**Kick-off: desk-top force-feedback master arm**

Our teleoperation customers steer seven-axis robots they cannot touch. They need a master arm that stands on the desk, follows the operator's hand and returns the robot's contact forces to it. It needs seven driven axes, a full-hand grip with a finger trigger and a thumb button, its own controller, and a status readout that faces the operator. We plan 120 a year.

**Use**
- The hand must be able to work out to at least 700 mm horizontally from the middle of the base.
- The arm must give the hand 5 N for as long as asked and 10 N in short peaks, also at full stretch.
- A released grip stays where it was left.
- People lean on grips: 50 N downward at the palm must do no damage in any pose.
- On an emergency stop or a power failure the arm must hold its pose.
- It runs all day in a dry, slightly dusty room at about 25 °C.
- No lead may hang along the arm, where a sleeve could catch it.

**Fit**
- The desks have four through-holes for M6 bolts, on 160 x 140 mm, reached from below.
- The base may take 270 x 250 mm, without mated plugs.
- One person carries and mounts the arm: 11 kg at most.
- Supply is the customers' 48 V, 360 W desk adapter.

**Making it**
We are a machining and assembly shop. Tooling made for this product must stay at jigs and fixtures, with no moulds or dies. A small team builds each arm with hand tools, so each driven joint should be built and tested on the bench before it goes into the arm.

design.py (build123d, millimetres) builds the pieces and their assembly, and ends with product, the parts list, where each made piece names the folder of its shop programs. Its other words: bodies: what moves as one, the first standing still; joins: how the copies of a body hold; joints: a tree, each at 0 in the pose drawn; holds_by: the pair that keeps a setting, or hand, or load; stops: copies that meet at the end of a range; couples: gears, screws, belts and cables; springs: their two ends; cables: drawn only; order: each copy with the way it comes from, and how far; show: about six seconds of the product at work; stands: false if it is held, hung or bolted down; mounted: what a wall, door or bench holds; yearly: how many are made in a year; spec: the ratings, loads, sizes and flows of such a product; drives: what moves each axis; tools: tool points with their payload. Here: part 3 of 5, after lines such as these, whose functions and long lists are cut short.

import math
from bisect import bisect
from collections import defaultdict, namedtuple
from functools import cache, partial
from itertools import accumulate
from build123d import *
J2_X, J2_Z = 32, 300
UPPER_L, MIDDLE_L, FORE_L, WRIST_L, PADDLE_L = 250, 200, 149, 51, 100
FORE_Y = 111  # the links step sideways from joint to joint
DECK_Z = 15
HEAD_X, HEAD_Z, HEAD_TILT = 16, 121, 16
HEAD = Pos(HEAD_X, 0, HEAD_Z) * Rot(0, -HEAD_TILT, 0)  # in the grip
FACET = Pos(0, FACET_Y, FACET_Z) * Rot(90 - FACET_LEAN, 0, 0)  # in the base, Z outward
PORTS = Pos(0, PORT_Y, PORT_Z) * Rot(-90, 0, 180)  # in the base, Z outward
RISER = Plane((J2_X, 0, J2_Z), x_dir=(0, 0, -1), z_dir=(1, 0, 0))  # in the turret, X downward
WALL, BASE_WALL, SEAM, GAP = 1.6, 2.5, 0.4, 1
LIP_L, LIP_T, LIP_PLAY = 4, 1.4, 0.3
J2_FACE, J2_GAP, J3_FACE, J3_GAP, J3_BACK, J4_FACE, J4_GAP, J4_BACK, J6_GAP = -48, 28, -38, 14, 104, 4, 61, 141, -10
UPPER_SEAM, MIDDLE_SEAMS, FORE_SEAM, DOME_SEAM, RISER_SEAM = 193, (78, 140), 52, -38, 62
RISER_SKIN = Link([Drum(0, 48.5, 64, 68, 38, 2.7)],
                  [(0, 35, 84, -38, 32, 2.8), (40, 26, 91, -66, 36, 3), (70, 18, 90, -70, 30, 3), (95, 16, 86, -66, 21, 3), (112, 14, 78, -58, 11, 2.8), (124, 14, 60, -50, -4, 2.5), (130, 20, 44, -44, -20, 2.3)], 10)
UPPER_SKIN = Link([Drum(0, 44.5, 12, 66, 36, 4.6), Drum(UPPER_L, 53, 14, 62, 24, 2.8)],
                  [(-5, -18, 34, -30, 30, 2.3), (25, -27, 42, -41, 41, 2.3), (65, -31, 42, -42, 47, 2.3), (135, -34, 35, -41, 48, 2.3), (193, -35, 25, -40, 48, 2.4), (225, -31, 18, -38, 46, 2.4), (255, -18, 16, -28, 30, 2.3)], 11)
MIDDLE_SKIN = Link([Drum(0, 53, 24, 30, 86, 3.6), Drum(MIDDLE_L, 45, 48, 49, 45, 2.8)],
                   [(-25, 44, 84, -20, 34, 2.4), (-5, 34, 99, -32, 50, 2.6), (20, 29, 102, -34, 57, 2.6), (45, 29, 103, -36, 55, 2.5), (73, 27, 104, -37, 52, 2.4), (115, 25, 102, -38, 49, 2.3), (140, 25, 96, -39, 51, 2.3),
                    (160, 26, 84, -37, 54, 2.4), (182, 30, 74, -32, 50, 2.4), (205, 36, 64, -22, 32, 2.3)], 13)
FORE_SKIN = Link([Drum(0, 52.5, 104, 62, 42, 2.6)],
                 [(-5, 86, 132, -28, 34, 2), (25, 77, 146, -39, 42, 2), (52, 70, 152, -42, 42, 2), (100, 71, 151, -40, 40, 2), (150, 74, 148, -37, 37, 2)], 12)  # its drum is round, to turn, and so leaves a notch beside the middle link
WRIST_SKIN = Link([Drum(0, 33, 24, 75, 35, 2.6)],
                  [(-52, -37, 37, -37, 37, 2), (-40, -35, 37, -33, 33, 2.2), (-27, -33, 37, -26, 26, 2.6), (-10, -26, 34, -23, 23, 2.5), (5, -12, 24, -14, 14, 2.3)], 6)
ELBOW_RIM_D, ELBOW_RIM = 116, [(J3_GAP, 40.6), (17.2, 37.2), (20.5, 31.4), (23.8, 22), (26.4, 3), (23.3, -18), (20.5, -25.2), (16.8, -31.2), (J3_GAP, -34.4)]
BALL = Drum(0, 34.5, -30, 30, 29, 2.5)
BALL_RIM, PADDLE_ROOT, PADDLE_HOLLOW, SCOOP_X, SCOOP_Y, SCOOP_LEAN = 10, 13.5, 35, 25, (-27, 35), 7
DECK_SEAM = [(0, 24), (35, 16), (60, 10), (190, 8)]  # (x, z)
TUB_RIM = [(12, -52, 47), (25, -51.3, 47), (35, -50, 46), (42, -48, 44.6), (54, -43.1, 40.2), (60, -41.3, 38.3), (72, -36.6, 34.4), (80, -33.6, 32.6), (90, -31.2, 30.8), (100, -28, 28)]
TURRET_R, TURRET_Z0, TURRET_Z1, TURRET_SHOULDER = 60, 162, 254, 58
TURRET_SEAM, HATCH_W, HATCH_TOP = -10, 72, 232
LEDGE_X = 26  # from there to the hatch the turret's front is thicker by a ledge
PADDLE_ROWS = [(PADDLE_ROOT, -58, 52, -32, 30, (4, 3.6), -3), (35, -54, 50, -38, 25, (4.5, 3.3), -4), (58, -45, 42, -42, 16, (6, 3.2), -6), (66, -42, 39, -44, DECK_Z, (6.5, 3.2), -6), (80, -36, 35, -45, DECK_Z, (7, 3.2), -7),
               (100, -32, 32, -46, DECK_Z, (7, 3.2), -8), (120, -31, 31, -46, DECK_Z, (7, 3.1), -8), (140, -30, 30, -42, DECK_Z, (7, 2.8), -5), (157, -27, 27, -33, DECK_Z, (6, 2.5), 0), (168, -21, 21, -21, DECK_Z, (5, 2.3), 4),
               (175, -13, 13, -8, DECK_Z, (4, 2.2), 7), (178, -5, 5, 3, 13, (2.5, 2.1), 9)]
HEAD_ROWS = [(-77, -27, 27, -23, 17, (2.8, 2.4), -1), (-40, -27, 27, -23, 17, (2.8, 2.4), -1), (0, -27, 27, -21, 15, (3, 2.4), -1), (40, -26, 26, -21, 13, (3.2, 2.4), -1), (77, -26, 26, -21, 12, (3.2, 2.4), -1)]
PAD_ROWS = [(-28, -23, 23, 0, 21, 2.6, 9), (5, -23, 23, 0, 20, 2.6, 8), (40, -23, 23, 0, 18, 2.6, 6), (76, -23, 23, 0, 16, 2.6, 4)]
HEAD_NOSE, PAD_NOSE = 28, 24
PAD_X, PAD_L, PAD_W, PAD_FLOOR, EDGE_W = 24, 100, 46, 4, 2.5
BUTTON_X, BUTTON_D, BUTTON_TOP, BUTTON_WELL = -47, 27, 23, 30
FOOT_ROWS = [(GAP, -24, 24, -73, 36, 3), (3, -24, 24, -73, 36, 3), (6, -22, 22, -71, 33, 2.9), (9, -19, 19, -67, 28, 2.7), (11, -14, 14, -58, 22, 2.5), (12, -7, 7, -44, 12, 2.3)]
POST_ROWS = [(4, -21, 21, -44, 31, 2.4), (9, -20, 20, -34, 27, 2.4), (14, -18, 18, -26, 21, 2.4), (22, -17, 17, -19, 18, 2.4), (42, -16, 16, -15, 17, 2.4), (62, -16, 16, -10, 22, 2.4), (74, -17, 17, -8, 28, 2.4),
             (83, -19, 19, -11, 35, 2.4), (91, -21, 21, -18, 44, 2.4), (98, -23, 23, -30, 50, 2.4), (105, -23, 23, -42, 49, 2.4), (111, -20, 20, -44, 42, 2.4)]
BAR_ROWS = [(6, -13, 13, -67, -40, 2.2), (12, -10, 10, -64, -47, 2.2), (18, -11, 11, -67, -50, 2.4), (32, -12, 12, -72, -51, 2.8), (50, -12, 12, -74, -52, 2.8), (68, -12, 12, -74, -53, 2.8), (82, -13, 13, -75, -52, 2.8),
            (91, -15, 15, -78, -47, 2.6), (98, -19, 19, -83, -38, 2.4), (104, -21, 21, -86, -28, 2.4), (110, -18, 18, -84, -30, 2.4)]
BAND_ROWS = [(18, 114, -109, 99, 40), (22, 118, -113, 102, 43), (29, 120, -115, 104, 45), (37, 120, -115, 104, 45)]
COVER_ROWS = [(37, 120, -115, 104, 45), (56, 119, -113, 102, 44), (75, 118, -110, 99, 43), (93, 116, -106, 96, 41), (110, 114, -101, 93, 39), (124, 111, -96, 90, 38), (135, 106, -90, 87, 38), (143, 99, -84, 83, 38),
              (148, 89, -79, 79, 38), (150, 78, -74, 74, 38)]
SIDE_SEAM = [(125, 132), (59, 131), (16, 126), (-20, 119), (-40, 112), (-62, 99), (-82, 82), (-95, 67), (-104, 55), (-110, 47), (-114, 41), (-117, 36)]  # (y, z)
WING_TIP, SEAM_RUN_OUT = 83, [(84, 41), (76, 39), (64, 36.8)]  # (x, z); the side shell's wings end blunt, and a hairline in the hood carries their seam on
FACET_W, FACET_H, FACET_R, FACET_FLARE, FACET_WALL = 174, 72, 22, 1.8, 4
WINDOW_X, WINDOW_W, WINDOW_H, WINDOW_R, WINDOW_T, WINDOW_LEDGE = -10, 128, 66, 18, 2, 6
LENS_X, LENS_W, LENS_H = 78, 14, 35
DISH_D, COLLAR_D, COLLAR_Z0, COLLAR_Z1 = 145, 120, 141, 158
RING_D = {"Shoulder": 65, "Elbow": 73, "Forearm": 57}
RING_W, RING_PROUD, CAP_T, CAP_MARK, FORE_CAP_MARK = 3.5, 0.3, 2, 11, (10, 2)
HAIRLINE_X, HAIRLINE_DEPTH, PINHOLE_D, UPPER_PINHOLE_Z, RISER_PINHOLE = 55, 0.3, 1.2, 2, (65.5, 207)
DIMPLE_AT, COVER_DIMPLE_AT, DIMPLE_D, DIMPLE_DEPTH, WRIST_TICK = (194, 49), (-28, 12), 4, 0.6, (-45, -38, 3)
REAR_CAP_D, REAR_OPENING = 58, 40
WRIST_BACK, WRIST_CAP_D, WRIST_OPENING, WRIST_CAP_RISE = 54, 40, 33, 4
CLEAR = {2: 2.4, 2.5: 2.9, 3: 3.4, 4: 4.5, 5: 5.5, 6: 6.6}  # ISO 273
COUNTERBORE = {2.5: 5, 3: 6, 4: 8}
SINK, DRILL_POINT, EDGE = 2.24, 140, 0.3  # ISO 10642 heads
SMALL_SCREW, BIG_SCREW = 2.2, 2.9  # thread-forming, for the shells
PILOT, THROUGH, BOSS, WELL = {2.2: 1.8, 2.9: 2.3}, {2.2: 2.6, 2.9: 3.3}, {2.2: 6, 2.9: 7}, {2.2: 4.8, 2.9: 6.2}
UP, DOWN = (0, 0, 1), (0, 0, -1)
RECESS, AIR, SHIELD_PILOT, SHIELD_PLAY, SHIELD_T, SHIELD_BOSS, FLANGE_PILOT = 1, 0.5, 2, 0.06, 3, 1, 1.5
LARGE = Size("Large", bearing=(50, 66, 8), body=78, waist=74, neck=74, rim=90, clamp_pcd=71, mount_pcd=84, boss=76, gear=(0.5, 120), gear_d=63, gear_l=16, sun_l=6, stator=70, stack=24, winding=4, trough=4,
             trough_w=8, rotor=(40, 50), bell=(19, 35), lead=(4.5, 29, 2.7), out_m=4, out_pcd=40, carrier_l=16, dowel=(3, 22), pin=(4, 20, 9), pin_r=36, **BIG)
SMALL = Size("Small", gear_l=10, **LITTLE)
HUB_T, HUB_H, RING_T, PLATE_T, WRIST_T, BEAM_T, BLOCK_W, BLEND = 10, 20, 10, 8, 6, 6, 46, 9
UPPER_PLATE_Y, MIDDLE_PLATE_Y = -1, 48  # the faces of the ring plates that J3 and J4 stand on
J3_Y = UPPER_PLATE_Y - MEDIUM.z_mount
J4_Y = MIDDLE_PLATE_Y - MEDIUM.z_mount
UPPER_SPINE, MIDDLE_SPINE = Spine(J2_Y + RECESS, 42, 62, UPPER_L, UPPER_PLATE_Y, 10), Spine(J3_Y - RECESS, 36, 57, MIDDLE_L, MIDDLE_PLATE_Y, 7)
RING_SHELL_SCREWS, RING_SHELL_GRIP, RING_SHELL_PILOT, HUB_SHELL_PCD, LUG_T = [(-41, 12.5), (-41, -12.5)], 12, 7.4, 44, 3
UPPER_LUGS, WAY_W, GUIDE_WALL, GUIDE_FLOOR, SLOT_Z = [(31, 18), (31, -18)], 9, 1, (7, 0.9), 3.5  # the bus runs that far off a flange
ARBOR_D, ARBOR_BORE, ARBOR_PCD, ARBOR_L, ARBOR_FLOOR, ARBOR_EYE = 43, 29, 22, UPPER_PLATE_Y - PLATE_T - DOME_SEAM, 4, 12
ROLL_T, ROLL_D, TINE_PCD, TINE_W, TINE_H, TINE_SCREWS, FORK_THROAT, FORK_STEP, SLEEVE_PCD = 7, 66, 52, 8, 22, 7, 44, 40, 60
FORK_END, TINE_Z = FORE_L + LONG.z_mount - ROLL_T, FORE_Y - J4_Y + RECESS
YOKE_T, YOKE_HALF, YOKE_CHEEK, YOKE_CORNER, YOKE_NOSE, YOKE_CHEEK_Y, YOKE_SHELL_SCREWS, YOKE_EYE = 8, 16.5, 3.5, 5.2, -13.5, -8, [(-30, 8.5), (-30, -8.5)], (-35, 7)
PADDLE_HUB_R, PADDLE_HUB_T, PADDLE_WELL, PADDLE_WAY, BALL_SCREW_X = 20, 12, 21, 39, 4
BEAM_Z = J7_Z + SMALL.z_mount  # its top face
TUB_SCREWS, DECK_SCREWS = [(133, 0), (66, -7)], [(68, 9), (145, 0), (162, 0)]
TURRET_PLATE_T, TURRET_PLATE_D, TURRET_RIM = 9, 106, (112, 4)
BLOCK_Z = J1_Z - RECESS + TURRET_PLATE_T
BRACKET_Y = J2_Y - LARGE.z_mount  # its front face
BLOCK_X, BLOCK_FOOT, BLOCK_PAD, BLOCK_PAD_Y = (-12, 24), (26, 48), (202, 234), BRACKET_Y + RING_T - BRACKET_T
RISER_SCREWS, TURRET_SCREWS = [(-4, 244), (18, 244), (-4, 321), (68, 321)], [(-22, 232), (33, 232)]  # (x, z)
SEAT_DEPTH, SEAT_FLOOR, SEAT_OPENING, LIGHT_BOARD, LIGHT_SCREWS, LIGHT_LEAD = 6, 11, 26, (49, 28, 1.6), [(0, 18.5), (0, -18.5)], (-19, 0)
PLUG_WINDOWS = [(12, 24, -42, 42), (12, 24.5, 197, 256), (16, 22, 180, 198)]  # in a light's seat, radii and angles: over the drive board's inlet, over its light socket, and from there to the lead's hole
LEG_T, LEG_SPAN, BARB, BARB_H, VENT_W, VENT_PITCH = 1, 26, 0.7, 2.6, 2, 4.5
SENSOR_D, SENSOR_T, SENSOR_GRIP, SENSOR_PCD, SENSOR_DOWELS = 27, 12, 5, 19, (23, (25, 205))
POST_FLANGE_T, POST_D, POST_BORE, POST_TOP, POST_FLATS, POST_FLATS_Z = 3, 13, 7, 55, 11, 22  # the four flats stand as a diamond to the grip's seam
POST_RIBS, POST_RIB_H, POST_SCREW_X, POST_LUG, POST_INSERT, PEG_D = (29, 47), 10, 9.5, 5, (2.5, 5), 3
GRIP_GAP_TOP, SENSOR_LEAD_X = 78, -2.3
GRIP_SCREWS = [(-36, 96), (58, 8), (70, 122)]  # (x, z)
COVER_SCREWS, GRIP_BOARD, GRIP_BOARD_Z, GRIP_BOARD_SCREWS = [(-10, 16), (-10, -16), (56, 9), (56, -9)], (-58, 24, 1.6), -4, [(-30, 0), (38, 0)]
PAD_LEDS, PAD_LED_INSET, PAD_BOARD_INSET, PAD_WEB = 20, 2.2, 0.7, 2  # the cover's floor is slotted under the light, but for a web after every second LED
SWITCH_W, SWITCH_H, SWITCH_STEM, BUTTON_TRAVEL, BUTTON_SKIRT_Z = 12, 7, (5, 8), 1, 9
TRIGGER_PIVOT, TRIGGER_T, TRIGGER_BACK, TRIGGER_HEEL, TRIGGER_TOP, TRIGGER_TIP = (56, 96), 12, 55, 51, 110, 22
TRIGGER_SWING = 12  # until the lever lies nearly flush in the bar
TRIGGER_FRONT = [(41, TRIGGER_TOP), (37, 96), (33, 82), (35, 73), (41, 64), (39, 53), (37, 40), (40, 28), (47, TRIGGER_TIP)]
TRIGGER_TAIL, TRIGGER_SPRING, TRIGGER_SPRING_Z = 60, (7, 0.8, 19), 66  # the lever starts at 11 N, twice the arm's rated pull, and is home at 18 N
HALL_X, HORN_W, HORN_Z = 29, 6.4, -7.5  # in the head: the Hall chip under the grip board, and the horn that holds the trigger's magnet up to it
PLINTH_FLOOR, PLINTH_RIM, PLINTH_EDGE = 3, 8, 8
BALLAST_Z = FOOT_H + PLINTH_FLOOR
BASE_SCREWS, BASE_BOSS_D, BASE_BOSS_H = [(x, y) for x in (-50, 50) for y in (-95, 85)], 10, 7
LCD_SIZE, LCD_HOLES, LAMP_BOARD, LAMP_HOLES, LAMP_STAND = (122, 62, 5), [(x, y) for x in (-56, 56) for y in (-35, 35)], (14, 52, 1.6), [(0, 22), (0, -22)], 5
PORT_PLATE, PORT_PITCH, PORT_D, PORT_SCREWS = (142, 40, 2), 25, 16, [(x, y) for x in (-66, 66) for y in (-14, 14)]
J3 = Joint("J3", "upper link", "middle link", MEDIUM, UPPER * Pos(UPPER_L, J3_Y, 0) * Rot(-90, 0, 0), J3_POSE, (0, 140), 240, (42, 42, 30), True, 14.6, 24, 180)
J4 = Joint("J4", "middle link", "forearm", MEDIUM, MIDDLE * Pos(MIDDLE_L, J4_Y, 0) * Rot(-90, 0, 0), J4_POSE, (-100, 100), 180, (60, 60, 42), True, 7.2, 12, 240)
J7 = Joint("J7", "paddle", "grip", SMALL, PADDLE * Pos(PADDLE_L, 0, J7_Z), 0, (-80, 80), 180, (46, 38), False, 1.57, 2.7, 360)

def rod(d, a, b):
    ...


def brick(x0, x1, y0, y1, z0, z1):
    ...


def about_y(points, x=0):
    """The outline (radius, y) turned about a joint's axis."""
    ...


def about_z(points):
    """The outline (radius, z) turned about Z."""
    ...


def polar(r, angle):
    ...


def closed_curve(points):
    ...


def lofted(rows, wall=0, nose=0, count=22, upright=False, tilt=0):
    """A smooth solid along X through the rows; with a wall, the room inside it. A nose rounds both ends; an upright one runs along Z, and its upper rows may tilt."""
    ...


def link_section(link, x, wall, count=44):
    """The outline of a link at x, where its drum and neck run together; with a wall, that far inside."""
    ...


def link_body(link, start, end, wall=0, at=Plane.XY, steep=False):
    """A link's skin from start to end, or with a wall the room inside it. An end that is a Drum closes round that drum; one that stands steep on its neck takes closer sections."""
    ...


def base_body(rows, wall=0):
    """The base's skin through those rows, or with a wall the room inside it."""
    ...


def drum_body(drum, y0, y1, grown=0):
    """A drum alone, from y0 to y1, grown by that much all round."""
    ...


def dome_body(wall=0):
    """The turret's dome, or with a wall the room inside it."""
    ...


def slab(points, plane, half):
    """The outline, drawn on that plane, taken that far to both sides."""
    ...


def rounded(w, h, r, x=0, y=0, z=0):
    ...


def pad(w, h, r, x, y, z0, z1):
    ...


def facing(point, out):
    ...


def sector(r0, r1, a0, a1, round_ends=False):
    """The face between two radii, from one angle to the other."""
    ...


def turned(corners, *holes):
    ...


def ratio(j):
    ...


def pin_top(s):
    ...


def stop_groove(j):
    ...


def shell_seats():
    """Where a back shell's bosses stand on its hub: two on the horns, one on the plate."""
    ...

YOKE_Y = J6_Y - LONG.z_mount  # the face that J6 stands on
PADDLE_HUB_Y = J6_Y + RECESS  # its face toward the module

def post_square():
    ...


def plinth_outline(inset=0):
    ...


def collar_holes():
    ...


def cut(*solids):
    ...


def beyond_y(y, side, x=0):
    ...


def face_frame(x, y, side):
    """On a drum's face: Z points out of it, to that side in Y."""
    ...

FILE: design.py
def behind_seam(shift=0):
    """All that lies below and behind the seam on the base's sides."""
    seam = [Vector(y + shift * 0.6, z - shift * 0.8) for y, z in SIDE_SEAM]
    corners = [seam[-1], Vector(seam[-1].X, 0), Vector(seam[0].X, 0), seam[0]]
    middle = brick(-WING_TIP - shift, WING_TIP + shift, -150, -80, 0, 150)
    return slab(Face(Wire([Edge.make_spline(seam), *(Edge.make_line(a, b) for a, b in zip(corners, corners[1:]))])), Plane.YZ, 140).cut(middle)


def base_bosses(front):
    """Bosses for the screws from below, each with a web to the wall; and the holes for their inserts."""
    z, points = COVER_ROWS[0][0], [(x, y) for x, y in BASE_SCREWS if (y < 0) == front]
    bosses = [pad(BASE_BOSS_D, 40, BASE_BOSS_D / 2 - 0.5, x, y + math.copysign(20 - BASE_BOSS_D / 2, y), z - 2, z + BASE_BOSS_H) for x, y in points]
    return bosses, [rod(5, (x, y, z - 1), (x, y, z + BASE_BOSS_H + 0.5)) for x, y in points]


@cache
def cover_body(wall):
    return base_body(COVER_ROWS, wall)


def facet_dish(sunk=0):
    flare = 2 * FACET_FLARE * 8
    return FACET * Solid.make_loft([rounded(FACET_W + sunk, FACET_H + sunk, FACET_R, z=-sunk), rounded(FACET_W + sunk + flare, FACET_H + sunk + flare, FACET_R + flare / 2, z=8 - sunk),
                                    rounded(FACET_W + sunk + flare, FACET_H + sunk + flare, FACET_R + flare / 2, z=20)], ruled=True)


def collar_dish(wall=0):
    top = COVER_ROWS[-1][0]
    return about_z([(0, COLLAR_Z0 - wall), (COLLAR_D / 2 + 1 + wall / 2, COLLAR_Z0 - wall), (DISH_D / 2 + 1.3 + wall * 1.6, top + 1), (0, top + 1)])


def make_base_hood():
    bosses, inserts = base_bosses(True)
    back = -FACET_WALL
    lcd_posts = [(WINDOW_X + x, y) for x, y in LCD_HOLES]
    lamp_posts = [(LENS_X + x, y) for x, y in LAMP_HOLES]
    posts = [(p, back - LCD_SIZE[2]) for p in lcd_posts] + [(p, back - LAMP_STAND) for p in lamp_posts]
    with BuildPart() as hood:
        add(cover_body(0))
        cut(facet_dish(), collar_dish(), behind_seam())
        cut(cover_body(BASE_WALL).cut(facet_dish(FACET_WALL), collar_dish(BASE_WALL)))
        for side in (1, -1):
            line = [(side * x, z) for x, z in SEAM_RUN_OUT]
            cut(slab(line + [(x, z - SEAM) for x, z in line[::-1]], Plane.XZ.offset(115), 8).cut(cover_body(HAIRLINE_DEPTH)))
        add([boss & cover_body(BASE_WALL / 2) & brick(-150, 150, -150, 0, COVER_ROWS[0][0], 150) for boss in bosses])
        # the lip behind the side shell's wings
        lip = (cover_body(BASE_WALL / 2) & behind_seam(-6)).cut(cover_body(BASE_WALL + 2.2), behind_seam(7), brick(-150, 150, -150, -56, 0, 150))
        add(lip.cut(behind_seam().cut(cover_body(BASE_WALL + LIP_PLAY))))
        add([FACET * rod(BOSS[SMALL_SCREW], (*p, back + 1), (*p, z)) for p, z in posts])
        cut(*(FACET * rod(PILOT[SMALL_SCREW], (*p, z + 6), (*p, z)) for p, z in posts), *inserts)
        cut(FACET * pad(WINDOW_W + 0.6, WINDOW_H + 0.6, WINDOW_R + 0.3, WINDOW_X, 0, -WINDOW_T, 1))
        cut(FACET * pad(WINDOW_W - 2 * WINDOW_LEDGE, WINDOW_H - 2 * WINDOW_LEDGE, WINDOW_R - WINDOW_LEDGE, WINDOW_X, 0, back - 1, 0))
        cut(FACET * pad(LENS_W + 0.4, LENS_H + 0.4, LENS_W / 2 + 0.1, LENS_X, 0, back - 1, 2))
        cut(rod(LARGE.rim + 6, (0, 0, 130), (0, 0, 150)), *(rod(CLEAR[3], (x, y, 130), (x, y, 150)) for x, y, _ in collar_holes()[0].points))
    return hood.part


def make_base_side_shell():
    bosses, inserts = base_bosses(False)
    w, h, _ = PORT_PLATE
    posts = [PORTS * rod(BOSS[BIG_SCREW], (*p, 0), (*p, -9)) for p in PORT_SCREWS]
    with BuildPart() as shell:
        add(cover_body(0) & behind_seam(SEAM))
        cut(cover_body(BASE_WALL).cut(*bosses, PORTS * pad(w + 6, h + 6, 7, 0, 0, -BASE_WALL, 20), *posts))
        cut(PORTS * pad(w + 1, h + 1, 4.5, 0, 0, 0, 20), PORTS * pad(w - 18, h - 10, 4, 0, 0, -5, 1), *inserts)
        cut(*(PORTS * rod(PILOT[BIG_SCREW], (*p, 1), (*p, -10)) for p in PORT_SCREWS))
        cut(*(brick(x - 1.2, x + 1.2, 70, 120, 98, 116) for x in range(-48, 49, 8)))  # vents
    return shell.part


def make_base_band():
    low, top = BAND_ROWS[0][0], BAND_ROWS[-1][0]
    _, half, front, back, corner = BAND_ROWS[-1]
    plan = lambda inset, z0, z1: pad(2 * (half - inset), back - front - 2 * inset, corner - inset, 0, (front + back) / 2, z0, z1)
    with BuildPart() as band:
        add(base_body(BAND_ROWS))
        cut(brick(-150, 150, -150, 150, top - SEAM, top + 1))
        # a floor that lies on the plinth's rim, and a land behind the seam under the cover
        cut(base_body(BAND_ROWS, BASE_WALL) & brick(-150, 150, -150, 150, low + 2, top - 2.5), Solid.extrude(Pos(0, 0, low - 1) * plinth_outline(PLINTH_RIM), (0, 0, 5)), plan(5, top - 4, top))
        for x, y in BASE_SCREWS:
            add([rod(BASE_BOSS_D, (x, y, BALLAST_Z), (x, y, top)), brick(x - 1.5, x + 1.5, *sorted((y, (back if y > 0 else front) - math.copysign(2, y))), low + 9, top - 1),
                 brick(x - 1.5, x + 1.5, *sorted((y, y + math.copysign(9, y))), low + 1, low + 9)])
            cut(rod(CLEAR[4], (x, y, 0), (x, y, top + 1)))
    return band.part


def make_lamp_lens():
    with BuildPart() as lens:
        with BuildSketch(Plane.XY.offset(-FACET_WALL)):
            SlotOverall(LENS_H, LENS_W, rotation=90)
        extrude(amount=FACET_WALL + 0.6)
        fillet(lens.edges().group_by(Axis.Z)[-1], 0.8)
        with BuildSketch(Plane.XY.offset(-FACET_WALL)):
            RectangleRounded(LENS_W + 5, LENS_H + 2, 3)
        extrude(amount=-1.2)
    return lens.part


def hatch_arch(grown=0):
    half, spring = HATCH_W / 2 + grown, HATCH_TOP - HATCH_W / 2
    corners = [Vector(TURRET_SEAM + y, z) for y, z in ((-half, spring), (-half, TURRET_Z0 - 5), (half, TURRET_Z0 - 5), (half, spring))]
    arch = Edge.make_three_point_arc(corners[-1], (TURRET_SEAM, spring + half), corners[0])
    return slab(Face(Wire([arch, *(Edge.make_line(a, b) for a, b in zip(corners, corners[1:]))])), Plane.YZ.offset(50), 30)


@cache
def riser_body(wall):
    return link_body(RISER_SKIN, RISER_SKIN.drums[0], 128 - 2 * wall, wall, RISER)


def turret_ribs(side):
    """What a turret half keeps of its room: the lips that grip the plate's rim, and the bosses of the two screws that draw the halves together."""
    lips = Solid.extrude(Pos(0, 0, TURRET_Z0 - 3) * sector(TURRET_PLATE_D / 2 + 0.4, TURRET_R, 90 * side - 35, 90 * side + 35), (0, 0, BLOCK_Z + 2.5 - TURRET_Z0 + 3))
    lips = lips.cut(rod(TURRET_RIM[0] + 0.4, (0, 0, BLOCK_Z - TURRET_RIM[1] - 0.1), (0, 0, BLOCK_Z + 0.1)))
    if side > 0:
        lips = lips.cut(brick(BLOCK_X[0] - 0.2, BLOCK_X[1] + 0.2, 0, BLOCK_FOOT[1] + 0.5, BLOCK_Z, BLOCK_Z + 9))
    y = sorted((TURRET_SEAM - side, TURRET_SEAM + (4 if side > 0 else -12)))
    return [lips, *(rod(BOSS[BIG_SCREW] + 1, (x, y[0], z), (x, y[1], z)).fuse(brick(x - 1.2, x + 1.2, *y, z, TURRET_Z1)) for x, z in TURRET_SCREWS)]


def hatch_ledge(bounds):
    """The rim behind the hatch's opening that it is bonded to, as far as it lies in those bounds."""
    return bounds.cut(dome_body(WALL + LIP_T), brick(0, 99, -99, 99, 0, BLOCK_Z + 4))


def make_turret_front():
    with BuildPart() as shell:
        add(dome_body() & brick(-99, 99, -99, TURRET_SEAM, 0, 300))
        cut(dome_body(WALL).cut(*turret_ribs(-1), hatch_ledge(brick(LEDGE_X, 99, -99, 0, 0, 300))))
        cut(hatch_arch(SEAM).cut(dome_body(WALL + 0.1)), hatch_arch(-4))
        cut(*(rod(PILOT[BIG_SCREW], (x, TURRET_SEAM + 1, z), (x, TURRET_SEAM - 10.5, z)) for x, z in TURRET_SCREWS))
    return shell.part


def make_turret_hatch():
    with BuildPart() as hatch:
        add((dome_body() & hatch_arch()).cut(dome_body(WALL)))
    return hatch.part


def make_turret_back():
    shoulder = Pos(J2_X, 0, J2_Z)
    clear = UPPER_SKIN.drums[0].r + GAP
    with BuildPart() as shell:
        add(dome_body().fuse(riser_body(0).cut(shoulder * rod(2 * clear + 12, (0, -40, 0), (0, J2_GAP + GAP, 0)))))
        cut(brick(-99, 130, -99, TURRET_SEAM, 0, 400), brick(-99, 130, RISER_SEAM, 130, 0, 400))
        room = riser_body(WALL).cut(shoulder * rod(2 * clear + 12 + 2 * WALL, (0, -40, 0), (0, J2_GAP + GAP + WALL, 0)))
        cut(dome_body(WALL).fuse(room).cut(*turret_ribs(1), hatch_ledge(hatch_arch(5)) & brick(0, 99, -99, 8, 0, 300)))
        cut(hatch_arch(SEAM).cut(dome_body(WALL + 0.1)), hatch_arch(-4))
        cut(shoulder * rod(LARGE.body + 3, (0, J2_GAP - 5, 0), (0, J2_GAP + 6, 0)))
        cut(*(rod(THROUGH[BIG_SCREW], (x, TURRET_SEAM - 1, z), (x, TURRET_SEAM + 6, z)) for x, z in TURRET_SCREWS))
    return shell.part


def make_riser_cover():
    back = BRACKET_Y + RING_T
    with BuildPart() as cover:
        add(riser_body(0) & brick(-99, 130, RISER_SEAM + SEAM, 130, 0, 400))
        cut(riser_body(WALL).cut(*(rod(10, (x, back, z), (x, 120, z)) for x, z in RISER_SCREWS)))
        cut(*(rod(d, (x, back + y, z), (x, 120, z)) for x, z in RISER_SCREWS for d, y in ((CLEAR[3], -1), (6.4, LUG_T))))
        cut(rod(PINHOLE_D, (J2_X, *RISER_PINHOLE), (TURRET_R, *RISER_PINHOLE)))
    return cover.part


def light_seat(frame, name, screw_d=PILOT[SMALL_SCREW]):
    """The recess in a drum's face for its light board, ring and cap."""
    return [frame * rod(RING_D[name] + 0.5, (0, 0, 2), (0, 0, -SEAT_DEPTH)), frame * rod(SEAT_OPENING, (0, 0, 0), (0, 0, -SEAT_FLOOR - 1)), frame * rod(6, (*LIGHT_LEAD, 0), (*LIGHT_LEAD, -SEAT_FLOOR - 1)),
            *(frame * rod(screw_d, (*p, 0), (*p, -SEAT_FLOOR - 1)) for p in LIGHT_SCREWS)]


def lip(link, x, way, taper=0.5):
    """The spigot that locates a shell's end at x in its neighbour, which lies that way; and its bore."""
    outline = lambda wall, shift: closed_curve([(x + shift * way, y, z) for _, y, z in link_section(link, x, wall)])
    inset = WALL + LIP_PLAY
    return (Solid.make_loft([outline(inset, -1), outline(inset + taper, SEAM + LIP_L)], ruled=True),
            Solid.make_loft([outline(inset + LIP_T + taper, -LIP_L - 1), outline(inset + LIP_T + taper, SEAM + LIP_L + 1)], ruled=True))


@cache
def upper_bodies():
    drum = UPPER_SKIN.drums[0]
    return link_body(UPPER_SKIN, drum, UPPER_SEAM), link_body(UPPER_SKIN, drum, UPPER_SEAM, WALL)


def hairline(link, x):
    """A fine groove round a link at x."""
    outline = lambda wall: closed_curve(link_section(link, x, wall))
    return Solid.extrude(Face(outline(-1), [outline(HAIRLINE_DEPTH)]), (SEAM, 0, 0))


def make_upper_shell():
    outside, room = upper_bodies()
    front = UPPER_PLATE_Y - HUB_H
    lugs = [slab(Face(rounded(9, 40, 4.4, x, z + math.copysign(15.5, z))), Plane.XZ.offset(LUG_T / 2 - front), LUG_T / 2) for x, z in UPPER_LUGS]
    with BuildPart() as shell:
        add(outside)
        cut(room.cut(*lugs), beyond_y(DOME_SEAM, -1), about_y([(0, J2_GAP), (47, J2_GAP), (49.5, J2_GAP + 16), (49.5, 99), (0, 99)]))
        cut(*(rod(CLEAR[3], (x, front + 1, z), (x, front - LUG_T - 1, z)) for x, z in UPPER_LUGS))
        cut(hairline(UPPER_SKIN, HAIRLINE_X), rod(PINHOLE_D, (HAIRLINE_X, -20, UPPER_PINHOLE_Z), (HAIRLINE_X, J2_FACE, UPPER_PINHOLE_Z)))
    return shell.part


def make_shoulder_dome():
    with BuildPart() as dome:
        add(upper_bodies()[0] & brick(-70, 60, J2_FACE, DOME_SEAM - SEAM, -70, 70))
        add([rod(d, (0, DOME_SEAM - 1, 0), (0, y, 0)) for d, y in ((ARBOR_D + 5, DOME_SEAM), (ARBOR_BORE - 0.4, J2_FACE + SEAT_FLOOR))])  # seat and spigot on the spring's arbor
        cut(*light_seat(face_frame(0, J2_FACE, -1) * Rot(0, 0, 180), "Shoulder", CLEAR[2.5]))
    return dome.part


def front_shell(link, j, start, name, face_y, spine, relief, spigot=None):
    """The shell round a module at the far end of a link: lit face, bosses for the ring plate, and open toward the next link."""
    drum = link.drums[1]
    points = [(drum.x + x, z) for x, z in RING_SHELL_SCREWS]
    front, face = spine.plate_y - RING_T - spine.front, face_frame(drum.x, face_y, -1) * Rot(0, 0, -j.clock)
    bosses = [rod(BOSS[BIG_SCREW], (x, front, z), (x, face_y - 9, z)) for x, z in points]
    with BuildPart() as shell:
        add(link_body(link, start, drum))
        if spigot:
            add(spigot[0])
            cut(spigot[1])
        cut(link_body(link, start + LIP_L * bool(spigot), drum, WALL).cut(rod(RING_D[name] + 24, (drum.x, face_y - 20, 0), (drum.x, face_y + SEAT_FLOOR, 0)), *bosses))
        cut(beyond_y(face_y, -1, drum.x), about_y(relief, drum.x), *light_seat(face, name))
        cut(*(face * Solid.extrude(sector(*window), (0, 0, -SEAT_FLOOR - 1)) for window in PLUG_WINDOWS))
        cut(*(rod(PILOT[BIG_SCREW], (x, front + 1, z), (x, front - RING_SHELL_PILOT, z)) for x, z in points))
    return shell.part


def make_elbow_shell():
    start, relief = UPPER_SEAM + SEAM, [(0, J3_GAP), (54, J3_GAP), (54.4, J3_GAP + 12), (54.4, 99), (0, 99)]
    rim = [Vector(p) for p in ELBOW_RIM]
    corners = [rim[-1], Vector(J3_GAP, -60), Vector(40, -60), Vector(40, 60), Vector(J3_GAP, 60), rim[0]]
    feather = slab(Face(Wire([Edge.make_spline(rim), *(Edge.make_line(a, b) for a, b in zip(corners, corners[1:]))])), Plane.YZ.offset(UPPER_L), 60)
    with BuildPart() as shell:
        add(front_shell(UPPER_SKIN, J3, start, "Elbow", J3_FACE, UPPER_SPINE, relief, lip(UPPER_SKIN, start, -1)))
        cut(feather & rod(ELBOW_RIM_D, (UPPER_L, 0, 0), (UPPER_L, 50, 0)))
    return shell.part


def dimple(shell, at):
    """A shallow dish in the top of that shell."""
    point, normal = max(shell.find_intersection_points(Axis((*at, 0), UP)), key=lambda hit: hit[0].Z)
    return facing(point, normal) * about_z([(0, -DIMPLE_DEPTH), (DIMPLE_D / 4, -DIMPLE_DEPTH), (DIMPLE_D * 3 / 4, DIMPLE_DEPTH), (0, DIMPLE_DEPTH)])


def make_middle_end_shell():
    relief = [(0, J4_GAP), (49, J4_GAP), (57, J4_GAP + 14), (57, J4_GAP + 24), (54.5, J4_GAP + 36), (54.5, 140), (0, 140)]
    with BuildPart() as shell:
        add(front_shell(MIDDLE_SKIN, J4, MIDDLE_SEAMS[1], "Forearm", J4_FACE, MIDDLE_SPINE, relief))
        cut(dimple(shell.part, DIMPLE_AT))
    return shell.part


def back_shell(link, end, gap_y, back_y, hub_y, relief, steep=False):
    """The shell round a hub at the start of a link: open toward the module, with a seat for the rear cap and three bosses down to the hub."""
    drum, face = link.drums[0], face_frame(0, back_y, 1)
    bosses = [(x, y, hub_y - RECESS + z - back_y) for x, y, z in shell_seats()]
    with BuildPart() as shell:
        add(link_body(link, drum, end, steep=steep))
        cut(link_body(link, drum, end, WALL, steep=steep).cut(face * rod(REAR_CAP_D + 14, (0, 0, 20), (0, 0, -CAP_T - WALL)), face * rod(REAR_OPENING + 3, (0, 0, 0), (0, 0, -SEAT_FLOOR))))
        cut(about_y([(0, gap_y - 60), (relief, gap_y - 60), (relief, gap_y + GAP), (0, gap_y + GAP)]))
        cut(face * rod(REAR_CAP_D + 12, (0, 0, 0), (0, 0, 20)), face * rod(REAR_CAP_D + 0.6, (0, 0, 1), (0, 0, -CAP_T)), face * rod(REAR_OPENING, (0, 0, 0), (0, 0, -SEAT_FLOOR - 1)))
        add([face * rod(9, (x, y, -CAP_T), (x, y, z)) for x, y, z in bosses])
        cut(*(face * rod(d, (x, y, 0), (x, y, z + lug)) for x, y, z in bosses for d, lug in ((CLEAR[3], -1), (6.2, LUG_T))))
    return shell.part


def make_middle_start_shell():
    return back_shell(MIDDLE_SKIN, MIDDLE_SEAMS[0], J3_GAP, J3_BACK, J3_Y, 70, steep=True)


def make_forearm_shell():
    return back_shell(FORE_SKIN, FORE_SEAM, J4_GAP, J4_BACK, J4_Y, 60)


def make_middle_sleeve():
    start, end = MIDDLE_SEAMS[0] + SEAM, MIDDLE_SEAMS[1] - SEAM
    with BuildPart() as sleeve:
        add(link_body(MIDDLE_SKIN, start, end))
        for spigot, bore in (lip(MIDDLE_SKIN, start, -1), lip(MIDDLE_SKIN, end, 1, 2.5)):
            add(spigot)
            cut(bore)
        cut(link_body(MIDDLE_SKIN, start + LIP_L, end - LIP_L, WALL))
    return sleeve.part


def make_forearm_sleeve():
    start, end, ring = FORE_SEAM + SEAM, FORE_L - 0.8, FORK_END + ROLL_T
    lugs = [slab(Face(rounded(22, 10, 2, FORE_Y + side * (SLEEVE_PCD / 2 + 8.3), 0)), Plane.YZ.offset(ring + LUG_T / 2), LUG_T / 2) for side in (1, -1)]
    with BuildPart() as sleeve:
        add(link_body(FORE_SKIN, start, end))
        spigot, bore = lip(FORE_SKIN, start, -1)
        add(spigot)
        cut(bore)
        cut(link_body(FORE_SKIN, start + LIP_L, end, WALL).cut(*lugs))
        cut(*(rod(CLEAR[2.5], (ring - 1, FORE_Y + side * SLEEVE_PCD / 2, 0), (ring + 9, FORE_Y + side * SLEEVE_PCD / 2, 0)) for side in (1, -1)))
    return sleeve.part


def light_ring(name):
    d, shelf = RING_D[name], LIGHT_BOARD[0] - 4
    inside = d - 2 * RING_W
    return turned([(inside, RING_PROUD), (d, RING_PROUD, 0.5), (d, -SEAT_DEPTH), (inside, -SEAT_DEPTH), (inside, -CAP_T - 1.2), (shelf, -CAP_T - 1.2), (shelf, -CAP_T), (inside, -CAP_T)])

def snap_cap(d, opening, crown, rise=0.8, mark=CAP_MARK, dimple=0.8):
    """A round cap with three legs that snap behind the seat's opening; their 45 degree backs let go under a suction cup."""
    r, hook, top = opening / 2 - 0.15, -SEAT_FLOOR + 0.15, crown + rise
    leg = [(r - LEG_T, -1), (r, -1), (r, hook), (r + 0.15 + BARB, hook - 0.15 - BARB), (r + 0.15 + BARB, hook - 0.4 - BARB), (r - 0.3, hook - BARB_H), (r - LEG_T, hook - BARB_H)]
    with BuildPart() as cap:
        with BuildSketch(Plane.XZ):
            with BuildLine():
                Polyline((mark / 2, top), (mark / 2 - dimple / 2, top - dimple), (0, top - dimple), (0, -CAP_T), (d / 2, -CAP_T), (d / 2, crown - 0.6), (d / 2 - 0.6, crown))
                TangentArc((mark / 2, top), (d / 2 - 0.6, crown), tangent=(1, 0))
            make_face()
        revolve(axis=Axis.Z)
        span = LEG_SPAN * SEAT_OPENING / opening
        add([Solid.revolve(Face(Wire.make_polygon([(x, 0, z) for x, z in leg])), span, Axis.Z).rotate(Axis.Z, a - span / 2) for a in (0, 120, 240)])
    return cap.part


def lit_cap(name, *mark):
    return snap_cap(RING_D[name] - 2 * RING_W - 0.4, SEAT_OPENING, 1.2, 0.8, *mark)


def make_shoulder_ring():
    return light_ring("Shoulder")


def make_elbow_ring():
    return light_ring("Elbow")


def make_forearm_ring():
    return light_ring("Forearm")


def make_shoulder_cap():
    return lit_cap("Shoulder")


def make_elbow_cap():
    return lit_cap("Elbow")


def make_forearm_cap():
    return lit_cap("Forearm", *FORE_CAP_MARK)


def vented_cap(d, opening, *shape):
    """Its slots let out the warm air that the gaps at the joint let in."""
    r = opening / 2 - 3
    rows = [k * VENT_PITCH for k in range(-4, 5) if abs(k * VENT_PITCH) < r - VENT_W / 2]
    with BuildPart() as cap:
        add(snap_cap(d, opening, *shape))
        with BuildSketch():
            for y in rows:
                with Locations((0, y)):
                    SlotOverall(2 * round(math.sqrt(r ** 2 - y ** 2)), VENT_W)
        extrude(amount=2 * SEAT_DEPTH, both=True, mode=Mode.SUBTRACT)
    return cap.part


def make_rear_cap():
    return vented_cap(REAR_CAP_D, REAR_OPENING, 0.2)


def make_wrist_cap():
    return vented_cap(WRIST_CAP_D, WRIST_OPENING, 0.8, WRIST_CAP_RISE)


def make_wrist_shell():
    drum, back, face = WRIST_SKIN.drums[0], YOKE_Y + YOKE_T, face_frame(0, WRIST_BACK, 1)
    bosses = [rod(BOSS[SMALL_SCREW], (x, back, z), (x, 70, z)) for x, z in YOKE_SHELL_SCREWS]
    with BuildPart() as shell:
        add(link_body(WRIST_SKIN, -WRIST_L, drum))
        cut(link_body(WRIST_SKIN, -WRIST_L, drum, WALL).cut(*bosses, face * rod(WRIST_CAP_D + 20, (0, 0, 20), (0, 0, -CAP_T - WALL)), face * rod(WRIST_OPENING + 3, (0, 0, 0), (0, 0, -SEAT_FLOOR))))
        # the way to the plugs of J6
        cut(beyond_y(WRIST_BACK, 1), face * rod(WRIST_CAP_D + 0.6, (0, 0, 1), (0, 0, -CAP_T)), face * rod(WRIST_OPENING, (0, 0, 0), (0, 0, -SEAT_FLOOR - 1)))
        # the ball turns in this hollow, and slides into it from the front
        cut(drum_body(BALL, BALL.y, J6_GAP + GAP, GAP), rod(2 * (BALL.r + GAP), (0, -99, 0), (0, BALL.y, 0)))
        cut(*(rod(PILOT[SMALL_SCREW], (x, back - 1, z), (x, back + 5.5, z)) for x, z in YOKE_SHELL_SCREWS))
        *ends, z = WRIST_TICK
        a, b = (min((point for point, _ in shell.part.find_intersection_points(Axis((x, 0, z), (0, 1, 0)))), key=lambda point: point.Y) for x in ends)
        cut(slab([(a.X, a.Y + SEAM), (b.X, b.Y + SEAM), (b.X, b.Y - 1), (a.X, a.Y - 1)], Plane.XY.offset(z), SEAM / 2))
    return shell.part


def make_wrist_ball():
    outer, middle = PADDLE_HUB_Y - PADDLE_HUB_T, PADDLE_HUB_Y - PADDLE_HUB_T / 2
    pads = [brick(BALL_SCREW_X - 5, BALL_RIM + 1, middle - 6, middle + 5, -50, -PADDLE_HUB_R), brick(2, BALL_RIM + 1, -70, outer, 14, 17), brick(2, BALL_RIM + 1, -70, outer, -18, -15)]
    with BuildPart() as ball:
        add(drum_body(BALL, -99, J6_GAP))
        cut(drum_body(BALL, -99, J6_GAP + 1, -WALL).cut(*pads), brick(BALL_RIM, 60, -99, 99, -60, 60))
        cut(*(rod(d, (BALL_SCREW_X, middle, -PADDLE_HUB_R - z), (BALL_SCREW_X, middle, -50)) for d, z in ((CLEAR[2.5], -1), (5, 5.5))))
    return ball.part


def make_wrist_ring():
    with BuildPart() as ring:
        add(drum_body(BALL, -99, J6_GAP, -0.5) & brick(BALL_RIM, PADDLE_ROOT - 0.2, -99, 99, -60, 60))
        cut(drum_body(BALL, -99, J6_GAP + 2, -3.5), brick(0, 20, BALL.y, 0, -PADDLE_HUB_R - 2.4, PADDLE_HUB_R))
    return ring.part


@cache
def paddle_bodies():
    rows = [(PADDLE_ROWS[0][0] - 1, *PADDLE_ROWS[0][1:]), *PADDLE_ROWS[1:-2], (PADDLE_ROWS[-2][0] - 1, *PADDLE_ROWS[-2][1:])]
    hollow = [(0, J6_GAP), (28.5, J6_GAP), (30, J6_GAP - 3), (32, J6_GAP - 8), (PADDLE_HOLLOW, J6_GAP - 8), (PADDLE_HOLLOW, 99), (0, 99)]
    scoop = Rot(0, SCOOP_LEAN, 0) * pad(2 * SCOOP_X, SCOOP_Y[1] - SCOOP_Y[0], 14, 0, sum(SCOOP_Y) / 2, -60, 60)
    return lofted(PADDLE_ROWS, count=26).cut(about_y(hollow), scoop), lofted(rows, WALL, count=26)


def below_deck(lift=0):
    return slab([*((x, z + lift) for x, z in DECK_SEAM), (DECK_SEAM[-1][0], -60), (0, -60)], Plane.XZ, 80)


DECK_BOSS_Z = 7


def make_paddle_tub():
    outside, room = paddle_bodies()
    posts = [(p, BEAM_Z - BEAM_T, 7.5) for p in TUB_SCREWS] + [(p, DECK_BOSS_Z, 8) for p in DECK_SCREWS]
    with BuildPart() as tub:
        add(outside & below_deck())
        cut(room.cut(*(rod(BOSS[SMALL_SCREW], (*p, z), (*p, -60)) for p, z, _ in posts)))
        cut(*(rod(PILOT[SMALL_SCREW], (*p, z + 1), (*p, z - deep)) for p, z, deep in posts))
        with BuildSketch(Plane.XY.offset(DECK_BOSS_Z + AIR)):
            Polygon(*((x, y) for x, y, _ in TUB_RIM), *((x, y) for x, _, y in TUB_RIM[::-1]), align=None)
        extrude(amount=DECK_SEAM[0][1], mode=Mode.SUBTRACT)
    return tub.part


def make_paddle_deck():
    outside, room = paddle_bodies()
    with BuildPart() as deck:
        add(outside.cut(below_deck(0.2), room))
        add([rod(8, (*p, DECK_BOSS_Z), (*p, DECK_Z - 1)) for p in DECK_SCREWS])
        cut(*(rod(d, (*p, z), (*p, 20)) for p in DECK_SCREWS for d, z in ((THROUGH[SMALL_SCREW], 0), (WELL[SMALL_SCREW], DECK_BOSS_Z + 2.5))))
        cut(rod(SMALL.body + 1, (PADDLE_L, 0, 0), (PADDLE_L, 0, 20)))
    return deck.part


# ---------------------------------------------------------------- grip
@cache
def head_body(wall=0):
    return lofted(HEAD_ROWS, wall, HEAD_NOSE, 34)


def swung(point, angle):
    """A point (x, z) of the trigger when it is pulled by that angle."""
    p = (Vector(*point) - Vector(*TRIGGER_PIVOT)).rotate(Axis.Z, angle) + Vector(*TRIGGER_PIVOT)
    return p.X, p.Y


def trigger_horn():
    """Its outline (x, z), from the back of its foot over its top to the front."""
    back, front = ((HEAD * Pos(HALL_X + side * HORN_W / 2, 0, HORN_Z)).position for side in (1, -1))
    return [(back.X, TRIGGER_TOP), (back.X, back.Z), (front.X, front.Z), (front.X, TRIGGER_TOP)]


def post_screws(y):
    return [(side * POST_SCREW_X, y, z) for z in POST_RIBS for side in (1, -1)]


def trigger_spring_ends():
    return TRIGGER_BACK - 5, TRIGGER_BACK - 5 + TRIGGER_SPRING[2]


@cache
def grip_body():
    """Foot, post, bar and the head up to its seam, hollow, with all that the two halves share."""
    px, pz = TRIGGER_PIVOT
    heel = swung((TRIGGER_HEEL, TRIGGER_TIP), TRIGGER_SWING)
    back, front = trigger_horn()[0][0] + 1, swung(trigger_horn()[2], TRIGGER_SWING)[0] - 1
    slot = [(32, TRIGGER_TIP - 1), (heel[0], TRIGGER_TIP - 1), heel, swung((TRIGGER_BACK, pz - 20), TRIGGER_SWING), (TRIGGER_TAIL + 2, pz - 10), (TRIGGER_TAIL + 1, pz + 3),
            (TRIGGER_TAIL, pz + 5), (TRIGGER_TAIL, TRIGGER_TOP + 1.5), (back, TRIGGER_TOP + 1.5), (back, TRIGGER_TOP + 7), (front, TRIGGER_TOP + 7), (front, TRIGGER_TOP + 1.5), (32, 90)]
    kept = [*(brick(-40, 40, -30, 30, z - POST_RIB_H / 2, z + POST_RIB_H / 2) for z in POST_RIBS), brick(30, 75, -30, 30, 80, TRIGGER_TOP + 6),
            *(rod(8, (x, -30, z), (x, 30, z)) for x, z in GRIP_SCREWS if z > 90), *(HEAD * rod(BOSS[SMALL_SCREW], (*p, 2), (*p, -30)) for p in COVER_SCREWS)]
    with BuildPart() as grip:
        add(lofted(FOOT_ROWS, count=10, upright=True))
        add(lofted(POST_ROWS, upright=True, tilt=HEAD_TILT))
        add(HEAD * head_body())
        add(lofted(BAR_ROWS, upright=True, tilt=HEAD_TILT))
        cut(HEAD * brick(-99, 99, -50, 50, 0, 50))
        cut(lofted(POST_ROWS[1:], WALL + 0.3, upright=True, tilt=HEAD_TILT).fuse(HEAD * head_body(WALL)).cut(*kept))
        cut(slab(slot, Plane.XZ, TRIGGER_T / 2 + 0.4))
        cut(rod(SENSOR_D + 2, (0, 0, 0), (0, 0, 12)), Solid.extrude(Pos(0, 0, POST_FLATS_Z) * post_square(), (0, 0, POST_TOP - POST_FLATS_Z)))  # the ribs' vees take the torque from the post's flats
        add([rod(PEG_D - 0.2, (0, side * (POST_BORE / 2 + 0.2), z), (0, side * 9, z)) for z in POST_RIBS for side in (1, -1)])  # pegs that set the grip's height
        cut(Solid.extrude(stop_groove(J7), (0, 0, GAP + pin_top(SMALL) + AIR)), rod(3.1, (px, -10, pz), (px, 10.4, pz)))
        cut(rod(TRIGGER_SPRING[0] + 0.8, (TRIGGER_BACK, 0, TRIGGER_SPRING_Z), (trigger_spring_ends()[1], 0, TRIGGER_SPRING_Z)))
        cut(*(HEAD * rod(PILOT[SMALL_SCREW], (*p, 1), (*p, -7)) for p in COVER_SCREWS))
    return grip.part


def make_grip_left():
    with BuildPart() as half:
        add(grip_body() & brick(-99, 120, -50, 0, -9, 200))
        cut(*(rod(PILOT[SMALL_SCREW], (x, 1, z), (x, -7, z)) for x, z in GRIP_SCREWS))
        cut(*(rod(POST_INSERT[0] + 1, a, b) for a, b in zip(post_screws(1), post_screws(-POST_INSERT[1] - 0.5))))
    return half.part


def make_grip_right():
    with BuildPart() as half:
        add(grip_body() & brick(-99, 120, 0, 50, -9, 200))
        cut(brick(-28, 30, -1, SEAM, POST_FLATS_Z, GRIP_GAP_TOP))  # the halves close on the post before they meet
        cut(*(rod(d, a, b) for d, y in ((CLEAR[2.5], -1), (COUNTERBORE[2.5], POST_LUG)) for a, b in zip(post_screws(y), post_screws(40))))
        cut(*(rod(d, (x, y, z), (x, 40, z)) for x, z in GRIP_SCREWS for d, y in ((THROUGH[SMALL_SCREW], -1), (WELL[SMALL_SCREW], LUG_T))))
    return half.part


def pad_prism(inset, z0=PAD_FLOOR):
    return pad(PAD_L - 2 * inset, PAD_W - 2 * inset, PAD_W / 2 - inset - 1, PAD_X, 0, z0, 30)


def pad_track(shift):
    """Places (x, y, heading) at even steps under the pad's light, on the side of +Y, from that many steps off its rear end."""
    r, straight = PAD_W / 2 - PAD_LED_INSET, PAD_L - PAD_W
    step, quarter, track = 2 * (math.pi * r + straight) / PAD_LEDS, math.pi * r / 2, []
    for run in ((k + shift) * step for k in range(PAD_LEDS // 2 + (not shift))):
        along = min(max(run - quarter, 0), straight)
        turn = math.degrees((run - along) / r)
        x, y = polar(r, 180 - turn)
        track.append((PAD_X - straight / 2 + along + x, y, 90 - turn))
    return track


def make_grip_cover():
    board_top, floor, ledge = GRIP_BOARD_Z + GRIP_BOARD[2], PAD_FLOOR - WALL, BUTTON_SKIRT_Z - BUTTON_TRAVEL - 0.5
    with BuildPart() as cover:
        add(head_body() & brick(-99, 99, -50, 50, SEAM, 50))
        cut(pad_prism(-0.2), head_body(WALL).cut(pad_prism(-WALL, floor), rod(BUTTON_WELL + 3, (BUTTON_X, 0, ledge - 2), (BUTTON_X, 0, 30))))
        cut(rod(BUTTON_WELL, (BUTTON_X, 0, ledge), (BUTTON_X, 0, 30)))
        cut(rod(BUTTON_D - 5, (BUTTON_X, 0, 3), (BUTTON_X, 0, 30)))  # it leaves a ledge that takes a hard press off the switch
        add([rod(BOSS[SMALL_SCREW], (*p, 0), (*p, floor + 1)) for p in COVER_SCREWS] + [rod(BOSS[SMALL_SCREW], (*p, board_top), (*p, PAD_FLOOR - 0.2)) for p in GRIP_BOARD_SCREWS])
        cut(*(rod(THROUGH[SMALL_SCREW], (*p, -1), (*p, 9)) for p in COVER_SCREWS), *(rod(PILOT[SMALL_SCREW], (*p, -5), (*p, PAD_FLOOR - 0.8)) for p in GRIP_BOARD_SCREWS))
        webs = [Pos(x, side * y) * Rot(0, 0, side * heading) * brick(-PAD_WEB / 2, PAD_WEB / 2, -5, 5, -1, 40) for x, y, heading in pad_track(0)[::2] for side in (1, -1)]
        cut(pad_prism(0, 0).cut(pad_prism(EDGE_W + 0.2, 0), *webs))  # slots between the LEDs and the light
        cut(dimple(cover.part, COVER_DIMPLE_AT))
    return cover.part


def make_pad_light():
    with BuildPart() as edge:
        add(Pos(0, 0, 1) * head_body() & pad_prism(0))
        cut(pad_prism(EDGE_W, 0))
    return edge.part


def make_grip_pad():
    with BuildPart() as piece:
        add(lofted(PAD_ROWS, nose=PAD_NOSE, count=26) & pad_prism(EDGE_W + 0.2))
        cut(pad(PAD_L - 18, PAD_W - 8.4, 10, PAD_X, 0, 0, PAD_FLOOR + 3), pad(PAD_L - 30, PAD_W - 20, 10, PAD_X - 2, 0, 0, PAD_FLOOR + 8))
    return piece.part


def switch_top():
    return GRIP_BOARD_Z + GRIP_BOARD[2] + SWITCH_H + SWITCH_STEM[1]


def make_thumb_button():
    stem, seat = SWITCH_STEM[0], switch_top()
    return turned([(0, BUTTON_TOP), (BUTTON_D, BUTTON_TOP, 1), (BUTTON_D, BUTTON_SKIRT_Z), (BUTTON_D - 3, BUTTON_SKIRT_Z), (BUTTON_D - 3, BUTTON_TOP - 2), (stem + 3, BUTTON_TOP - 2), (stem + 3, seat - 4), (stem + 0.1, seat - 4, EDGE), (stem + 0.1, seat), (0, seat)])


def switch_body():
    with BuildPart() as body:
        Box(SWITCH_W, SWITCH_W, SWITCH_H, align=(Align.CENTER, Align.CENTER, Align.MIN))
        with Locations((0, 0, SWITCH_H)):
            Hole(SWITCH_STEM[0] / 2 + 0.1, 4 + BUTTON_TRAVEL)
    return body.part


def switch_stem():
    return turned([(0, SWITCH_H + SWITCH_STEM[1]), (SWITCH_STEM[0], SWITCH_H + SWITCH_STEM[1], EDGE), (SWITCH_STEM[0], SWITCH_H - 4), (0, SWITCH_H - 4)])


def make_trigger():
    px, pz = TRIGGER_PIVOT
    with BuildPart() as trigger:
        with BuildSketch(Plane.XZ):
            with BuildLine():
                Spline(*TRIGGER_FRONT)
                Polyline(TRIGGER_FRONT[-1], (TRIGGER_HEEL, TRIGGER_TIP), (TRIGGER_BACK, pz - 20), (TRIGGER_TAIL, pz - 4), (TRIGGER_TAIL, TRIGGER_TOP), TRIGGER_FRONT[0])
            make_face()
        extrude(amount=TRIGGER_T / 2, both=True)
        fillet(trigger.edges().filter_by(GeomType.BSPLINE).filter_by(lambda e: e.length > TRIGGER_T + 1), 2.5)
        add(slab(trigger_horn(), Plane.XZ, HORN_W / 2))
        cut(rod(3.3, (px, -9, pz), (px, 9, pz)), HEAD * rod(4.1, (HALL_X, 0, HORN_Z - 2), (HALL_X, 0, HORN_Z + 1)))
        cut(rod(TRIGGER_SPRING[0] + 0.8, (trigger_spring_ends()[0], 0, TRIGGER_SPRING_Z), (TRIGGER_TAIL, 0, TRIGGER_SPRING_Z)))
    return trigger.part


def make_trigger_spring():
    d, wire, length = TRIGGER_SPRING
    with BuildPart() as spring:
        with BuildSketch():
            Circle(d / 2)
            Circle(d / 2 - wire, mode=Mode.SUBTRACT)
        extrude(amount=length)
    return spring.part


# ================================================================ putting together
places, bodies, joins, couples, drives = defaultdict(list), defaultdict(list), [], [], []
FORWARD, BACKWARD, NEAR, FAR, HERE = (1, 0, 0), (-1, 0, 0), (0, -1, 0), (0, 1, 0), Location()
FLIP, BRAKE_NAMES = Rot(180, 0, 0), {"Large": "Brake", "Medium": "Medium brake"}


def spot(frame, *point):
    return [round(v, 3) for v in (frame * Pos(*point)).position]


def way(frame, *direction):
    return [round(v, 6) for v in (frame * Pos(*direction)).position - frame.position]


def copy(piece, body, place):
    """Gives a copy of the piece its place and its body, and returns its name."""
    places[piece].append(place)
    bodies[body].append(name := f"{piece}-{len(places[piece])}")
    return name


class Bench:
    """Steps of assembly, for the product or for a group that is built aside. Ways in are given in the bench's frame."""

    def __init__(self, name, body, frame):
        self.name, self.body, self.frame, self.steps = name, body, frame, []

    def step(self, names, come, travel=120):
        move = {} if not self.steps else {"path": [way(self.frame, *v) for v in come]} if isinstance(come, list) else {"from": way(self.frame, *come), "travel": travel}
        self.steps.append({"put": names, **move})
        return names

    def put(self, piece, place=Location(), come=UP, travel=120, body=None, **join):
        name, = self.step([copy(piece, body or self.body, self.frame * place)], come, travel)
        joins.extend([name, other, how] for how, other in join.items())
        return name

    def screws(self, piece, place, points, out=UP, body=None):
        """Screws or posts whose heads bear at those points of `place`, driven against `out`."""
        return self.step([copy(piece, body or self.body, self.frame * place * facing(p, out)) for p in points], tuple(way(place, *out)), 100)

    def join(self, group, come, travel=160):
        self.steps.append({"group": group.name, "steps": group.steps})
        self.step(["@" + group.name], come, travel)


def module_frame(j):
    return j.seat * Rot(0, 0, j.clock)


def output_frame(j):
    return j.seat * Rot(0, 0, j.pose)


def hub_frame(j):
    return output_frame(j) * Pos(0, 0, -RECESS)


def ring_frame(j, thickness):
    return j.seat * Pos(0, 0, j.size.z_mount - thickness)


def board_frame(j):
    return module_frame(j) * Pos(0, 0, j.size.z_board) * FLIP


def within(frame, place):
    return frame.inverse() * place


def reducer_name(j):
    return f"{j.size.family} {ratio(j):.0f}-to-1"


def sleeve_name(j):
    """The bus is thinner from J4 on, where its sleeve has a thicker wall."""
    return f"{'Forearm' if j is J4 else j.size.kind} bus sleeve"
